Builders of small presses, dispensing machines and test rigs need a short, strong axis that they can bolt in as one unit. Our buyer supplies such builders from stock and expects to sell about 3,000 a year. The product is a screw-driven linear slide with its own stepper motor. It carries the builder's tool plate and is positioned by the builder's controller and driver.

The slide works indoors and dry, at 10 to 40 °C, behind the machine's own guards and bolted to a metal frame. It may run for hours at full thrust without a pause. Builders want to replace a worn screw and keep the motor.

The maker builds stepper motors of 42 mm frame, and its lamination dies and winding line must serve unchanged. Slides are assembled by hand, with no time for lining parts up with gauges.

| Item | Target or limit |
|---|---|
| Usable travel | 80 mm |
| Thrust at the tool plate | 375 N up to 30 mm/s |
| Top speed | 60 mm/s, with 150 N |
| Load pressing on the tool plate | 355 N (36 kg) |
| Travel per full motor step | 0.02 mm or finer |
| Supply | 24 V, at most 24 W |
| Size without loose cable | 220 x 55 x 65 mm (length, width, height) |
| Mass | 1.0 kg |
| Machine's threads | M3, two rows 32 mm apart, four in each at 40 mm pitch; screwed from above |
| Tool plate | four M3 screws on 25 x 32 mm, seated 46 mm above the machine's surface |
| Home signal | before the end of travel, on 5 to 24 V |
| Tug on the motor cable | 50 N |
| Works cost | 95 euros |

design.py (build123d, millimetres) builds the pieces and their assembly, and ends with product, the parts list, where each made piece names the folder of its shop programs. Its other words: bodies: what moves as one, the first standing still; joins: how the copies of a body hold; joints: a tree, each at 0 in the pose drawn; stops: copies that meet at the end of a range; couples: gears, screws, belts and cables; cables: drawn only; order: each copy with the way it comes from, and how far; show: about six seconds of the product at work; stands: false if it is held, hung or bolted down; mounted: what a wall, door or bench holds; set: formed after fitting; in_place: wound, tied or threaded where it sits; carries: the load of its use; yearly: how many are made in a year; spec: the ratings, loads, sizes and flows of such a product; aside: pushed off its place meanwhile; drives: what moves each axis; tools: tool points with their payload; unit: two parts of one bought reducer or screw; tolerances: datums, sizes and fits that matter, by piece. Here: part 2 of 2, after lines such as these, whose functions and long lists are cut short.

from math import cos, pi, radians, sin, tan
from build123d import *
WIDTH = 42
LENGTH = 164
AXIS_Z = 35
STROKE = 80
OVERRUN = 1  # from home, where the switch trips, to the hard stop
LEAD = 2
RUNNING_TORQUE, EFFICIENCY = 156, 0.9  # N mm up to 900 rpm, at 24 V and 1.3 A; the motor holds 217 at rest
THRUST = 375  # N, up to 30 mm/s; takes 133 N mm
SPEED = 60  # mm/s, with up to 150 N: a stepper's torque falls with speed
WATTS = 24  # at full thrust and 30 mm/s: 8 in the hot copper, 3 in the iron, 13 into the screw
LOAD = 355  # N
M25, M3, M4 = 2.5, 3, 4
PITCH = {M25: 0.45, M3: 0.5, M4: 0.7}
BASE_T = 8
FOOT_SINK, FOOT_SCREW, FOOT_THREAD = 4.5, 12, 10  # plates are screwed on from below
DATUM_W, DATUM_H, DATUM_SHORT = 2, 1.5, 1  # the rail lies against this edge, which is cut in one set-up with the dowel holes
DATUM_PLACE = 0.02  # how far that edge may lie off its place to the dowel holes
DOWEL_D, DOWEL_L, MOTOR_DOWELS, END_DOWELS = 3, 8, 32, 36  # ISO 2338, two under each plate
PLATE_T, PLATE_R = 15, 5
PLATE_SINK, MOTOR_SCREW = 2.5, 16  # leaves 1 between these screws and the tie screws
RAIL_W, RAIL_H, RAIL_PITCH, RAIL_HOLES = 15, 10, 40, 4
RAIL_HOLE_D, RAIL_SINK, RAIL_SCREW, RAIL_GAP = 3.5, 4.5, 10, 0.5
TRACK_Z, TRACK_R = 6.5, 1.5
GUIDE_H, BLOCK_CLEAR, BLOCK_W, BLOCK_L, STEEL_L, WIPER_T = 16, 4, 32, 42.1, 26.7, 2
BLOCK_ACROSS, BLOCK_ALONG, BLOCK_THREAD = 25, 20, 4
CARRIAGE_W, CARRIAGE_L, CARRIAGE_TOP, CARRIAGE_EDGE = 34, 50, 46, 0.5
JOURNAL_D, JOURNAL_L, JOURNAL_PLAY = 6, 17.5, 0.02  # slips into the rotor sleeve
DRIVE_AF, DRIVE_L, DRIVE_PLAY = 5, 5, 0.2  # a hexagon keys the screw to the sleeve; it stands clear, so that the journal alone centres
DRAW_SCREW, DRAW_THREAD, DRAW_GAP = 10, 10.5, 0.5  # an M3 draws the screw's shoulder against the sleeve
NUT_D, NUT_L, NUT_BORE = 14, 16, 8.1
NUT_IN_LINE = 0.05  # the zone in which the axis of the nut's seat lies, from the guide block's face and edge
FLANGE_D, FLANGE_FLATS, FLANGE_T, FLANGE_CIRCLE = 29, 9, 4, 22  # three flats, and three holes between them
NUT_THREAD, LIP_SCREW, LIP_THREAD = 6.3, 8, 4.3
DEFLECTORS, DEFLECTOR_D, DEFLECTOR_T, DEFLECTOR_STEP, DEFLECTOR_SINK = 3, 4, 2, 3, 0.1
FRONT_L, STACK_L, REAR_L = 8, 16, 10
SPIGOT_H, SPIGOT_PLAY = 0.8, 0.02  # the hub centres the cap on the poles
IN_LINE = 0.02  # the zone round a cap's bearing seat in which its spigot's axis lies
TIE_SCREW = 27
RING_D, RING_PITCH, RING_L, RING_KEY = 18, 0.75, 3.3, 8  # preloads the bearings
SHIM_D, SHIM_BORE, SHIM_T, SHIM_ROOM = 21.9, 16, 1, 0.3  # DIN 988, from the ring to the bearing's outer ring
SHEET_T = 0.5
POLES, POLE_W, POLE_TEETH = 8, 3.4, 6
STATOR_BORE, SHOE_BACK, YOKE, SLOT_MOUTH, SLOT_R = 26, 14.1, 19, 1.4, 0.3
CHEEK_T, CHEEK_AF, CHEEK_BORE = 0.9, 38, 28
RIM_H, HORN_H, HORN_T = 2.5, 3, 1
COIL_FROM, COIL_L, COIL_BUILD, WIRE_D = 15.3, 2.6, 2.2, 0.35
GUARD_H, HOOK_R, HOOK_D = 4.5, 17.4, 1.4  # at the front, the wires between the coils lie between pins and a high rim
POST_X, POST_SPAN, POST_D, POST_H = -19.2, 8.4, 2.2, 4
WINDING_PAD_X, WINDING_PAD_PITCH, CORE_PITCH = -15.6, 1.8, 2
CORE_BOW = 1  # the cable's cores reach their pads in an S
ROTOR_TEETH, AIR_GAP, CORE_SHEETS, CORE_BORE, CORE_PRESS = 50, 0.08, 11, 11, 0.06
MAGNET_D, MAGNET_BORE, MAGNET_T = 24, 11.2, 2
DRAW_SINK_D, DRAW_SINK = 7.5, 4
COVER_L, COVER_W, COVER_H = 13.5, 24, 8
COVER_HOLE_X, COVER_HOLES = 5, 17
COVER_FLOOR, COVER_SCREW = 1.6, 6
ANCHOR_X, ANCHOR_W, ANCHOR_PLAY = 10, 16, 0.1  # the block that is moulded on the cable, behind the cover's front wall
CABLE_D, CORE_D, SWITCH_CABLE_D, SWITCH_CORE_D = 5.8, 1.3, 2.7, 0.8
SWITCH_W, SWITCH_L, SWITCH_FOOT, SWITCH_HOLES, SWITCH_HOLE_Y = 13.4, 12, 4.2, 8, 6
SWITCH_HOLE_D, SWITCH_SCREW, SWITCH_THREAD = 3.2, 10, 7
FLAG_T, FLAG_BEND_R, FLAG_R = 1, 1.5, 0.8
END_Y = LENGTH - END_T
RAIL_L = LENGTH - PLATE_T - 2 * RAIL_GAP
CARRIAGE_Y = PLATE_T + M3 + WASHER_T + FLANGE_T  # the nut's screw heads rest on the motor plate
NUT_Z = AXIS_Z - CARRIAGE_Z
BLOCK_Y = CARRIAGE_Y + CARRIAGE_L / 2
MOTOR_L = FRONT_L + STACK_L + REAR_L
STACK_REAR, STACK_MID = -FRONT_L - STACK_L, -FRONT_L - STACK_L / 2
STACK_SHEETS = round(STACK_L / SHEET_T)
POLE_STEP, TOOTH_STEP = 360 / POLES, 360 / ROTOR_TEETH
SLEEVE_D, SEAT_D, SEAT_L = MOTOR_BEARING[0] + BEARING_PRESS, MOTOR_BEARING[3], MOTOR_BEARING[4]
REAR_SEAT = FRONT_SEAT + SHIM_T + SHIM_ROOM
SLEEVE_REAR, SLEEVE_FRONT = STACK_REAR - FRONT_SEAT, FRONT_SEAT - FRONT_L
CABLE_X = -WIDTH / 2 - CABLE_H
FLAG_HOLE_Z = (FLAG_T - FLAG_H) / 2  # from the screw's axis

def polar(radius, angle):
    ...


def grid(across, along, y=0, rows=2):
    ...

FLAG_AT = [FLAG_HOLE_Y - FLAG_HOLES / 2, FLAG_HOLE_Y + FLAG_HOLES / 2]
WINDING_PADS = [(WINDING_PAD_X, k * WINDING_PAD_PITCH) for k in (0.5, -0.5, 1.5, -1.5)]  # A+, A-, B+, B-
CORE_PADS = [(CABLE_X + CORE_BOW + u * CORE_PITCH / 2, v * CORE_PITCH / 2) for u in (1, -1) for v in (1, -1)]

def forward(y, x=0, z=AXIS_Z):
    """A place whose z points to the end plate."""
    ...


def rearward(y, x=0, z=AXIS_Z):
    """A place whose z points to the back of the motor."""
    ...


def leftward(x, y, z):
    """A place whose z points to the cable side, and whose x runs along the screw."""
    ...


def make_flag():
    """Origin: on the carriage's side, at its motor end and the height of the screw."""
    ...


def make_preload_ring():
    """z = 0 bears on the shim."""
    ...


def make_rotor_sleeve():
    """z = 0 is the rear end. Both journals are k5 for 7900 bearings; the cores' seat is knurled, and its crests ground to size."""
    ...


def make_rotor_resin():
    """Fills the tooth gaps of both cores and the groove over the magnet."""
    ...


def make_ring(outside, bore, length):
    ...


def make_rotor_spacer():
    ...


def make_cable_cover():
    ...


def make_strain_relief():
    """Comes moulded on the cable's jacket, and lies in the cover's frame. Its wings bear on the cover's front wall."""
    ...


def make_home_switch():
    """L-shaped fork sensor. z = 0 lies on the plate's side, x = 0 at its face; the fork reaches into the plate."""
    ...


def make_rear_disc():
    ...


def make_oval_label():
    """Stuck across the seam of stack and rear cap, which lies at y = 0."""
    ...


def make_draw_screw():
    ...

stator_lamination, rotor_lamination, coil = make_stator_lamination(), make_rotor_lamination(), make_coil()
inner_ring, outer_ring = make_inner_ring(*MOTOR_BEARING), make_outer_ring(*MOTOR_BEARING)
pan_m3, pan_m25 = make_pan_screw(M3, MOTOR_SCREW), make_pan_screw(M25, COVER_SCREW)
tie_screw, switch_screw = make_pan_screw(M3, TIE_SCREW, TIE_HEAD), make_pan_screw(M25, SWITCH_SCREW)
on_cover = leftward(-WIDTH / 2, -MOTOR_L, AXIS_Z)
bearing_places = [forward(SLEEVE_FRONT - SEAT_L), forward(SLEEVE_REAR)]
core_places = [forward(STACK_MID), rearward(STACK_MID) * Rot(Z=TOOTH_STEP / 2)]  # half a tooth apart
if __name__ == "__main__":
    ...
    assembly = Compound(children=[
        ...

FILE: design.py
        forward(SLEEVE_REAR) * make_rotor_sleeve(),  # Rotor sleeve-1
        *[place * Pos(Z=MAGNET_T / 2 + k * SHEET_T) * rotor_lamination for place in core_places for k in range(CORE_SHEETS)],  # Rotor lamination
        forward(STACK_MID - MAGNET_T / 2) * make_ring(MAGNET_D, MAGNET_BORE, MAGNET_T),  # Rotor magnet-1
        forward(STACK_MID) * make_rotor_resin(),  # Rotor resin-1
        forward(SLEEVE_REAR + SEAT_L) * make_rotor_spacer(),  # Rotor spacer-1
        rearward(SLEEVE_REAR + DRAW_SINK) * make_draw_screw(),  # Draw screw-1
        *[place * inner_ring for place in bearing_places],  # Motor bearing inner ring
        *[place * outer_ring for place in bearing_places],  # Motor bearing outer ring
        rearward(SLEEVE_REAR) * make_ring(SHIM_D, SHIM_BORE, SHIM_T),  # Bearing shim-1
        rearward(SLEEVE_REAR - SHIM_T) * make_preload_ring(),  # Preload ring-1
        on_cover * make_strain_relief(),  # Strain relief-1
        on_cover * make_cable_cover(),  # Cable cover-1
        *[on_cover * Pos(COVER_HOLE_X, side * COVER_HOLES / 2, COVER_FLOOR) * pan_m25 for side in (-1, 1)],  # Cover screw
        leftward(-WIDTH / 2, PLATE_T, AXIS_Z) * make_home_switch(),  # Home switch-1
        *[leftward(-WIDTH / 2 - SWITCH_FOOT, SWITCH_HOLE_Y, AXIS_Z + side * SWITCH_HOLES / 2) * switch_screw for side in (-1, 1)],  # Switch screw
        Location((-CARRIAGE_W / 2, CARRIAGE_Y, AXIS_Z)) * make_flag(),  # Flag-1
        *[leftward(-CARRIAGE_W / 2 - FLAG_T, CARRIAGE_Y + y, AXIS_Z + FLAG_HOLE_Z) * pan_m25 for y in FLAG_AT],  # Flag screw
        rearward(-MOTOR_L) * make_rear_disc(),  # Rear disc-1
        Location((0, STACK_REAR, AXIS_Z + WIDTH / 2)) * make_oval_label(),  # Oval label-1
    ])


def copies(name, count, first=1):
    return [f"{name}-{k}" for k in range(first, first + count)]


def put(names, way, travel):
    return {"put": names if isinstance(names, list) else [names], "from": way, "travel": travel}


def with_washer(screw, washer):
    return {"group": f"{screw} with washer", "steps": [{"put": [screw]}, put(washer, AHEAD, 15)]}


def cable(diameter, finish, way):
    return {"d": diameter, "finish": finish, "through": [["frame", list(at), list(heading)] for at, heading in way]}


def on_stator(radius, angle, y, heading=None):
    """A point of a winding wire, and its heading: clockwise as seen from behind, if no other is given."""
    x, z = polar(radius, angle)
    return (x, y, AXIS_Z + z), heading or (z / radius, 0, -x / radius)


def hooked(start, lift):
    """From the front head of the coil at start, behind the pins over two slots, to the next coil of its phase."""
    y, behind_pin = COIL_HEAD - FRONT_L, HOOK_R + (HOOK_D + WIRE_D) / 2
    on_coil = behind_pin * cos(radians(POLE_STEP / 2))
    way = [(on_coil, 0), (behind_pin, lift), (on_coil, lift), (behind_pin, lift), (on_coil, 0)]
    return [on_stator(radius, start - k * POLE_STEP / 2, y + up) for k, (radius, up) in enumerate(way)]


def to_pad(pad, side):
    """From the slot on that side of the board, inside the cover's lugs and under the board, to a winding pad."""
    x, z = WINDING_PADS[pad]
    return [on_stator(SLOT_WIRE_R, 180 - side * POLE_STEP / 2, STACK_REAR - CHEEK_T, BACK),
            ((-SLOT_WIRE_R + HORN_T, STACK_REAR - COIL_HEAD, AXIS_Z + side * UNDER_BOARD), (0, -0.3, -side)),
            ((x, STACK_REAR - POST_H, AXIS_Z + z), (-0.5, -0.3, -side))]


def winding_wires():
    """Each phase is one wire through every second coil, wound left and right in turn. It crosses from coil to coil at the front
    only, and its ends come up beside the board."""
    x, z = WINDING_PADS[0]
    links = [hooked(180 - pole * POLE_STEP, (1 + pole % 2) * WIRE_D) for pole in range(POLES - 2)]
    a_in = [((x, STACK_REAR - COIL_HEAD, AXIS_Z + z), BACK), ((x, STACK_REAR - POST_H, AXIS_Z + z), BACK)]
    a_out = [*hooked(180 + 2 * POLE_STEP, WIRE_D)[:3], on_stator(SLOT_WIRE_R, 180 + POLE_STEP / 2, -FRONT_L, BACK), *to_pad(1, -1)]
    b_ends = [[on_stator(COIL_SIDE_R, 180 - side * COIL_SIDE, STACK_MID, BACK), *to_pad(pad, side)] for pad, side in ((2, 1), (3, -1))]
    return [cable(WIRE_D, "copper", way) for way in [a_in, *links, a_out, *b_ends]]


def loose_leads(end, pitch, diameter, colours):
    x, y, z = end
    return [cable(diameter, f"{colour} plastic", [((x + u * pitch / 2, y, z + v * pitch / 2), BACK),
                                                   ((x + u * pitch * (2 + v), y - LEAD_L, diameter / 2), BACK)])
            for (u, v), colour in zip(grid(2, 2), colours)]


UP, DOWN, AHEAD, BACK, LEFT = [0, 0, 1], [0, 0, -1], [0, 1, 0], [0, -1, 0], [-1, 0, 0]
JACKET_Y, LEAD_L = ANCHOR_X - MOTOR_L, 25  # where the jacket starts, and the loose leads' length
COIL_HEAD = CHEEK_T + COIL_BUILD + WIRE_D / 2
SLOT_WIRE_R, UNDER_BOARD, COIL_SIDE_R, COIL_SIDE = 15.8, 4.3, 16.6, 27  # the way of the windings' ends
CORE_COLOURS = ["red", "#e8a0a0", "green", "#a0d8a8"]
MOTOR_CABLE = [((CABLE_X, JACKET_Y, AXIS_Z), AHEAD), ((CABLE_X, -19, AXIS_Z), AHEAD), ((-40, -1.5, AXIS_Z), (-1, 0.12, 0)),
               ((-67, 6, 37), (-1, 0.45, 0.05)), ((-115, 70, 8), (-0.15, 1, -0.3)), ((-118, 130, CABLE_D / 2), AHEAD),
               ((-143, 155, CABLE_D / 2), LEFT), ((-168, 130, CABLE_D / 2), BACK), ((-168, -58, CABLE_D / 2), BACK)]
SWITCH_CABLE = [((-(WIDTH + SWITCH_FOOT) / 2, PLATE_T - SWITCH_L, AXIS_Z), BACK), ((-28, -5.5, 28.5), (-0.65, 0, -0.75)),
                ((-40, -2.5, 21.5), (-1, 0.35, -0.15)), ((-52, 6, 20), (-1, 0.9, -0.05)), ((-71, 25, 20), (-1, 1.15, -0.05)),
                ((-103, 90, 4), (-0.1, 1, -0.15)), ((-105, 135, SWITCH_CABLE_D / 2), AHEAD), ((-145, 175, SWITCH_CABLE_D / 2), LEFT),
                ((-185, 135, SWITCH_CABLE_D / 2), BACK), ((-185, -22, SWITCH_CABLE_D / 2), BACK)]
ANODISED, PAINTED, STACK_PAINT = "#26262c black anodised", "#1b1b20 paint", "#2c2c30 paint"
CORE_STEEL = "electrical steel M400-50A"
GUIDE = f"miniature linear ball guide MGN15C, class H, rail {RAIL_L:g} long"
BALL_SCREW = f"ball screw 0802 with machined ends, nut {NUT_D} g6 with triangular flange, 3 holes on a {FLANGE_CIRCLE} circle"
THRUST_BEARING = "angular contact ball bearing 7900, 10 x 22 x 6, 25 degrees, sealed"
STATOR_SHEETS = [*copies("Stator lamination", STACK_SHEETS - 1), "Stator end lamination-1"]
FRONT_CORE, REAR_CORE = copies("Rotor lamination", CORE_SHEETS), copies("Rotor lamination", CORE_SHEETS, CORE_SHEETS + 1)
BLOCK_PARTS = ["Guide block-1", *copies("Return cap", 2), *copies("Wiper", 2), "Grease nipple-1"]
NUT_PARTS = ["Ball nut-1", *copies("Deflector", DEFLECTORS)]
FLANGE_SCREWS = [*copies("Flange screw", 2), "Lower flange screw-1"]
TRAVEL = END_Y - CARRIAGE_L - CARRIAGE_Y
PULL_OUT = round(RUNNING_TORQUE * EFFICIENCY * 2 * pi / LEAD)  # N, the thrust at which the motor falls out of step
# A cap's spigot is cut in one set-up with its bearing seat, and the stator's bore is ground through the whole stack
CAP_FITS = {"features": [{"at": [0, 0, -SHEET_T / 2], "d": STATOR_BORE - SPIGOT_PLAY, "size": "js7", "position": IN_LINE}]}
STATOR_FITS = {"features": [{"at": [0, 0, SHEET_T / 2], "d": STATOR_BORE, "size": "H7"}]}
# Nothing adjusts the nut: the rail's edge and the nut's seat put it on the screw's line
BASE_FITS = {"features": [{"at": [RAIL_W / 2, LENGTH / 2, BASE_T + DATUM_H / 2], "place": DATUM_PLACE}]}
CARRIAGE_FITS = {"datums": [[0, CARRIAGE_L / 2, 0], [BLOCK_W / 2, CARRIAGE_L / 2, -DATUM_H / 2], [NUT_D, 0, NUT_Z]],
                 "features": [{"at": [0, NUT_L / 2, NUT_Z], "d": NUT_D, "size": "H7", "position": NUT_IN_LINE}]}

product = {
    "name": "NEMA 17 ball screw linear slide, 80 mm stroke",
    "yearly": 3000,
    "pieces": {
        "Base": {"folder": "base", "material": "aluminium 6061-T6", "finish": ANODISED},
        "Motor plate": {"folder": "motor_plate", "material": "aluminium 6061-T6", "finish": ANODISED},
        "End plate": {"folder": "end_plate", "material": "aluminium 6061-T6", "finish": ANODISED},
        "Carriage": {"folder": "carriage", "material": "aluminium 6061-T6", "finish": ANODISED},
        "Flag": {"folder": "flag", "material": "steel DC01", "finish": "blackened steel"},
        "Front cap": {"folder": "front_cap", "material": "aluminium A380", "finish": PAINTED},
        "Rear cap": {"folder": "rear_cap", "material": "aluminium A380", "finish": PAINTED,
                     "threads": [{"male": False, "d": RING_D, "pitch": RING_PITCH, "from": [0, 0, REAR_L], "to": [0, 0, REAR_SEAT]}]},
        "Preload ring": {"folder": "preload_ring", "material": "free-cutting steel 11SMnPb30", "finish": "blackened steel",
                         "threads": [{"male": True, "d": RING_D, "pitch": RING_PITCH, "from": [0, 0, 0], "to": [0, 0, RING_L]}]},
        # The laminations come from the dies of the maker's NEMA 17 motors, and are insulated by a phosphate coat.
        # The stator is painted outside as one stack
        "Stator lamination": {"folder": "stator_lamination", "material": CORE_STEEL, "finish": STACK_PAINT},
        "Stator end lamination": {"folder": "stator_end_lamination", "material": CORE_STEEL, "finish": STACK_PAINT},
        "Rotor lamination": {"folder": "rotor_lamination", "material": CORE_STEEL, "finish": "steel"},
        "Front insulator": {"folder": "front_insulator", "material": "PA6-GF30", "finish": "white plastic"},
        "Rear insulator": {"folder": "rear_insulator", "material": "PA6-GF30", "finish": "white plastic", "set": True},
        "Connection board": {"folder": "connection_board", "material": "FR4", "finish": "green plastic"},
        "Rotor sleeve": {"folder": "rotor_sleeve", "material": "stainless steel 303", "finish": "stainless steel"},
        "Rotor spacer": {"folder": "rotor_spacer", "material": "stainless steel 303", "finish": "stainless steel"},
        "Cable cover": {"folder": "cable_cover", "material": "PA6-GF30", "finish": "black plastic"},
        # The wire is bought and wound on the poles; each coil's turns are one solid
        "Coil": {"bought": "enamelled copper wire 0.32, class B, 40 turns, 0.45 ohm, 1.3 A", "material": "copper", "finish": "copper", "grams": 1.5},
        "Rotor magnet": {"bought": "NdFeB ring magnet N35SH 24 x 11.2 x 2, magnetised axially", "material": "steel", "finish": "nickel", "grams": 5},
        "Rotor resin": {"bought": "epoxy potting resin", "material": "resin", "finish": "#2fa58f plastic", "grams": 0.6},
        # The balls of the nut, the guide block and the bearings are left out
        "Ball screw": {"bought": BALL_SCREW, "material": "hardened shaft steel", "finish": "polished steel", "grams": 61,
                       "threads": [{"male": False, "d": M3, "pitch": PITCH[M3], "from": [0, 0, -JOURNAL_L - DRIVE_L],
                                    "to": [0, 0, DRAW_THREAD - JOURNAL_L - DRIVE_L]}]},
        "Ball nut": {"bought": BALL_SCREW, "material": "case-hardening steel 16MnCr5", "finish": "steel", "grams": 20},
        "Deflector": {"bought": BALL_SCREW, "material": "acetal (POM)", "finish": "orange plastic", "grams": 0.03},
        "Rail": {"bought": GUIDE, "material": "bearing steel 100Cr6", "finish": "steel", "grams": 158},
        "Guide block": {"bought": GUIDE, "material": "bearing steel 100Cr6", "finish": "steel", "grams": 53,
                        "threads": [{"male": False, "d": M3, "pitch": PITCH[M3], "from": [x, y, GUIDE_H], "to": [x, y, GUIDE_H - BLOCK_THREAD]}
                                    for x, y in grid(BLOCK_ACROSS, BLOCK_ALONG)]},
        "Return cap": {"bought": GUIDE, "material": "acetal (POM)", "finish": "black plastic", "grams": 2},
        "Wiper": {"bought": GUIDE, "material": "rubber NBR", "finish": "black rubber", "grams": 0.8},
        "Grease nipple": {"bought": GUIDE, "material": "brass C360", "finish": "brass", "grams": 0.4},
        "Motor bearing inner ring": {"bought": THRUST_BEARING, "material": "bearing steel 100Cr6", "finish": "steel", "grams": 3},
        "Motor bearing outer ring": {"bought": THRUST_BEARING, "material": "bearing steel 100Cr6", "finish": "steel", "grams": 6.5},
        "Bearing shim": {"bought": "shim ring DIN 988 16 x 22 x 1", "material": "spring steel", "finish": "steel", "grams": 1.4},
        "Tip bearing inner ring": {"bought": "BEARING 695"},
        "Tip bearing outer ring": {"bought": "BEARING 695"},
        "E-clip": {"bought": "DIN6799 4"},
        "Home switch": {"bought": "slotted photoelectric sensor, L type, NPN, 5 to 24 V 15 mA, with cable", "material": "PBT-GF30",
                        "finish": "black plastic", "grams": 3},
        "Strain relief": {"bought": "strain relief, moulded on cable 4 x 0.3 mm2, 105 C", "material": "TPU",
                          "finish": "black plastic", "grams": 0.2},
        "Rear disc": {"bought": "self-adhesive film disc 20.5", "material": "PET", "finish": "white plastic", "grams": 0.05},
        "Oval label": {"bought": "self-adhesive film label, oval 20 x 12", "material": "PET", "finish": "white plastic", "grams": 0.03},
        "Dowel": {"bought": f"ISO2338 {DOWEL_D}x{DOWEL_L}"},
        "Plate screw": {"bought": f"ISO4762 M4x{FOOT_SCREW}", "finish": "blackened steel"},
        "Rail screw": {"bought": f"ISO4762 M3x{RAIL_SCREW}"},
        "Draw screw": {"bought": f"flanged button head screw ISO 7380-2 M3x{DRAW_SCREW}, 10.9", "material": "bolt steel 23MnB4",
                       "finish": "blackened steel", "grams": 0.8,
                       "threads": [{"male": True, "d": M3, "pitch": PITCH[M3], "from": [0, 0, 0], "to": [0, 0, -DRAW_SCREW]}]},
        "Flange screw": {"bought": f"ISO4762 M3x{RAIL_SCREW}"},
        "Lower flange screw": {"bought": f"ISO4762 M3x{LIP_SCREW}"},
        "Flange washer": {"bought": "ISO7089 M3"},  # comes captive on its screw
        "Carriage screw": {"bought": f"ISO7045 M3x{MOTOR_SCREW}", "finish": "blackened steel"},
        "Motor screw": {"bought": f"ISO7045 M3x{MOTOR_SCREW}", "finish": "blackened steel"},
        "Tie screw": {"bought": f"stepper motor tie screw M3x{TIE_SCREW}, small cross-recessed pan head", "material": "bolt steel 23MnB4",
                      "finish": "blackened steel", "grams": 1.5,
                      "threads": [{"male": True, "d": M3, "pitch": PITCH[M3], "from": [0, 0, 0], "to": [0, 0, -TIE_SCREW]}]},
        "Switch screw": {"bought": f"ISO7045 M2.5x{SWITCH_SCREW}", "finish": "blackened steel"},
        "Cover screw": {"bought": f"ISO7045 M2.5x{COVER_SCREW}", "finish": "blackened steel"},
        "Flag screw": {"bought": f"ISO7045 M2.5x{COVER_SCREW}", "finish": "blackened steel"},
    },
    "bodies": {
        "frame": ["Base-1"],
        "carriage": ["Carriage-1", *BLOCK_PARTS, *NUT_PARTS, *FLANGE_SCREWS, *copies("Flange washer", 3), *copies("Carriage screw", 4),
                     "Flag-1", *copies("Flag screw", 2)],
        "rotor": ["Ball screw-1", "Rotor sleeve-1", *FRONT_CORE, *REAR_CORE, "Rotor magnet-1", "Rotor resin-1", "Rotor spacer-1",
                  "Draw screw-1", *copies("Motor bearing inner ring", 2), "Tip bearing inner ring-1", "E-clip-1"],
    },
    "joins": [
        *[[dowel, "Base-1", "press"] for dowel in copies("Dowel", 4)],
        *[[a, b, "press"] for a, b in zip(STATOR_SHEETS, STATOR_SHEETS[1:])],  # by their pegs
        *[[coil, "Rear insulator-1", "tie"] for coil in copies("Coil", POLES)],  # wound round the pole and both insulators
        ["Rear insulator-1", "Connection board-1", "stake"],
        *[["Rotor sleeve-1", sheet, "press"] for sheet in FRONT_CORE + REAR_CORE],
        *[["Rotor magnet-1", core[0], "magnet"] for core in (FRONT_CORE, REAR_CORE)],
        ["Rotor resin-1", "Rotor magnet-1", "glue"],  # it bonds to every sheet of both cores too
        *[["Rotor sleeve-1", ring, "press"] for ring in copies("Motor bearing inner ring", 2)],
        ["Ball screw-1", "Tip bearing inner ring-1", "press"],
        ["Rear disc-1", "Rear cap-1", "glue"],
        ["Oval label-1", "Rear cap-1", "glue"],  # half of it sticks to the stack
    ],
    "joints": [
        {"name": "slide", "type": "slide", "on": "frame", "moves": "carriage", "at": [0, BLOCK_Y, BASE_T + TRACK_Z], "axis": AHEAD, "range": [0, TRAVEL]},
        {"name": "screw", "type": "hinge", "on": "frame", "moves": "rotor", "at": [0, STACK_MID, AXIS_Z], "axis": AHEAD},
    ],
    "stops": [
        {"joint": "slide", "at": 0, "between": ["Flange screw-1", "Motor plate-1"]},  # all three heads meet the plate
        {"joint": "slide", "at": TRAVEL, "between": ["Carriage-1", "End plate-1"]},
    ],
    "couples": [{"follows": "screw", "drive": "slide", "ratio": -360 / LEAD, "between": ["Ball screw-1", "Ball nut-1"], "unit": True}],
    # Thrust and speed are each the most that the slide gives, and don't come together: 375 N to 30 mm/s, falling to 150 N at 60 mm/s.
    "drives": [{"joint": "slide", "by": ["Stator lamination-19", FRONT_CORE[0]], "rated": THRUST, "peak": PULL_OUT, "speed": SPEED, "brake": False}],
    "tools": [{"on": "Carriage-1", "at": [0, BLOCK_Y, CARRIAGE_TOP], "payload_kg": 36}],
    "carries": [{"on": ["Carriage-1"], "newtons": LOAD}],
    # Motor rail: 24 V from the host's fused supply, chopped to 1.3 A a phase by its bipolar stepper driver; the host's stop circuit cuts it.
    # Motor: cable 4 x 0.3 mm2, 105 C, 500 long, to the connection board. A+ red, A- red and white, B+ green, B- green and white.
    #   Each phase is four coils in series, 1.8 ohm and 2.6 mH.
    # Sensor rail: 5 to 24 V, 15 mA, from the host's controller.
    # Home switch: its own cable. Brown plus, blue ground, black NPN output to the controller's home input, white unused.
    #   The controller homes at 10 mm/s, and keeps a software limit at the far end.
    # There is no brake, encoder or fan, and no cable moves. Without current the screw can be back-driven.
    #   The instructions forbid upright use unless the builder's machine holds the load without current.
    "cables": [
        cable(CABLE_D, "black rubber", MOTOR_CABLE),
        cable(SWITCH_CABLE_D, "black rubber", SWITCH_CABLE),
        *[cable(CORE_D, f"{colour} plastic", [((x, STACK_REAR - POST_H, AXIS_Z + z), AHEAD), ((x - CORE_BOW, JACKET_Y, AXIS_Z + z), AHEAD)])
          for (x, z), colour in zip(CORE_PADS, CORE_COLOURS)],
        *winding_wires(),
        *loose_leads(MOTOR_CABLE[-1][0], CORE_PITCH, CORE_D, CORE_COLOURS),
        *loose_leads(SWITCH_CABLE[-1][0], SWITCH_CORE_D, SWITCH_CORE_D, ["brown", "blue", "black", "white"]),
    ],
    # Screws that clamp metal go in with medium thread locker
    "order": [
        {"group": "stator", "steps": [
            {"put": STATOR_SHEETS[:1]},
            *[put(sheet, AHEAD, 5) for sheet in STATOR_SHEETS[1:]],  # the die stacks them; the bore is then ground
            put("Front insulator-1", AHEAD, 15),
            put("Rear insulator-1", BACK, 15),
            {"put": copies("Coil", POLES), "in_place": "wound"},
            put("Connection board-1", BACK, 10),  # staked; the winding ends and the cable's cores are soldered to it
        ]},
        {"group": "rotor", "steps": [
            {"put": ["Rotor sleeve-1"]},
            # Each core goes on as one stack, clocked by its teeth in a jig
            *[put(piece, BACK, 25) for piece in [*reversed(FRONT_CORE), "Rotor magnet-1", *REAR_CORE]],
            {"put": ["Rotor resin-1"], "in_place": "poured"},  # the rotor is then ground true to its journals
            put("Rotor spacer-1", BACK, 15),
            put(["Motor bearing inner ring-1", "Motor bearing outer ring-1"], AHEAD, 15),
            put(["Motor bearing inner ring-2", "Motor bearing outer ring-2"], BACK, 15),
        ]},
        *[with_washer(screw, washer) for screw, washer in zip(FLANGE_SCREWS, copies("Flange washer", 3))],
        {"group": "spindle", "steps": [
            {"put": ["Ball screw-1", *NUT_PARTS]},
            # Pressed by its inner ring, while the screw stands with its hexagon end on the anvil
            put(["Tip bearing inner ring-1", "Tip bearing outer ring-1"], AHEAD, 20),
            put("E-clip-1", DOWN, 10),
            put("Carriage-1", AHEAD, 150),  # its bore passes the tip bearing and centres the nut
            *[put(f"@{screw} with washer", BACK, 70) for screw in FLANGE_SCREWS],  # tightened for good, with a straight key
        ]},

        {"group": "drive", "steps": [
            {"put": ["Rear cap-1"]},
            put("Bearing shim-1", AHEAD, 15),
            put("@stator", AHEAD, 20),
            put("@rotor", AHEAD, 40),
            put("Front cap-1", AHEAD, 20),
            put(copies("Tie screw", 4), BACK, 35),
            put("Preload ring-1", BACK, 15),  # turned in to 0.1 N m, about 30 N; thread locker keeps it there
            put("Strain relief-1", LEFT, 15),
            put("Cable cover-1", LEFT, 15),
            put(copies("Cover screw", 2), LEFT, 20),
            put("Motor plate-1", AHEAD, 15),
            put(copies("Motor screw", 4), AHEAD, 25),
            put("@spindle", AHEAD, 50),  # slips in
            put("Draw screw-1", BACK, 25),  # through the preload ring, to 1 N m; the tip's slot holds the screw
        ]},
        {"put": ["Base-1"]},
        put(copies("Dowel", 2), UP, 15),
        put(["Rail-1", *BLOCK_PARTS], UP, 20),  # held against the base's edge while its screws are tightened
        put(copies("Rail screw", 2, 3), UP, 25),
        put(copies("Rail screw", 2), UP, 25) | {"aside": {part: [0, STROKE, 0] for part in BLOCK_PARTS}},
        put("@drive", UP, 30),
        put(copies("Plate screw", 2), DOWN, 20),
        put(copies("Carriage screw", 4), UP, 40),  # with the carriage's edge held against the block
        put("End plate-1", AHEAD, 20),
        put(copies("Dowel", 2, 3), DOWN, 20),
        put(copies("Plate screw", 2, 3), DOWN, 20),
        put("Flag-1", LEFT, 20),
        put(copies("Flag screw", 2), LEFT, 20),
        put("Home switch-1", LEFT, 20),
        put(copies("Switch screw", 2), LEFT, 20),
        put("Rear disc-1", BACK, 10),
        put("Oval label-1", UP, 10),
    ],
    "show": [
        {"move": {"slide": OVERRUN + STROKE}, "seconds": 2.2},
        {"move": {"slide": OVERRUN + STROKE / 2}, "seconds": 1.2},
        {"move": {"slide": OVERRUN + STROKE * 3 / 4}, "seconds": 0.8},
        {"move": {"slide": OVERRUN}, "seconds": 1.8},
    ],
    # The frame is open: the machine that it is bolted into guards the screw and the gaps at both ends of the carriage.
    "stands": False,
    "mounted": ["Base-1"],
    # The three bearings are set in line by registers, not by screws: rear cap, spigot, the stator's ground bore, spigot, front cap,
    # pilot, motor plate, two dowels, base, two dowels, end plate.
    "tolerances": {"Front cap": CAP_FITS, "Rear cap": CAP_FITS, "Stator lamination": STATOR_FITS, "Stator end lamination": STATOR_FITS,
                   "Base": BASE_FITS, "Carriage": CARRIAGE_FITS},
    "spec": {
        "size": [WIDTH + COVER_H, LENGTH + MOTOR_L, AXIS_Z + WIDTH / 2],
        "grams": 880,
        "volts": 24,
        "watts": WATTS,
        "mates": [["Motor plate-1", "NEMA 17"], ["Front cap-1", "NEMA 17"]],
        "loads": [{"on": "Carriage-1", "newtons": THRUST, "way": AHEAD, "at": [0, BLOCK_Y, CARRIAGE_TOP]}],
        "work": [{"drive": "slide", "by": "motor", "out": "slide", "travel": STROKE, "newtons": THRUST, "rated": PULL_OUT}],
    },
}
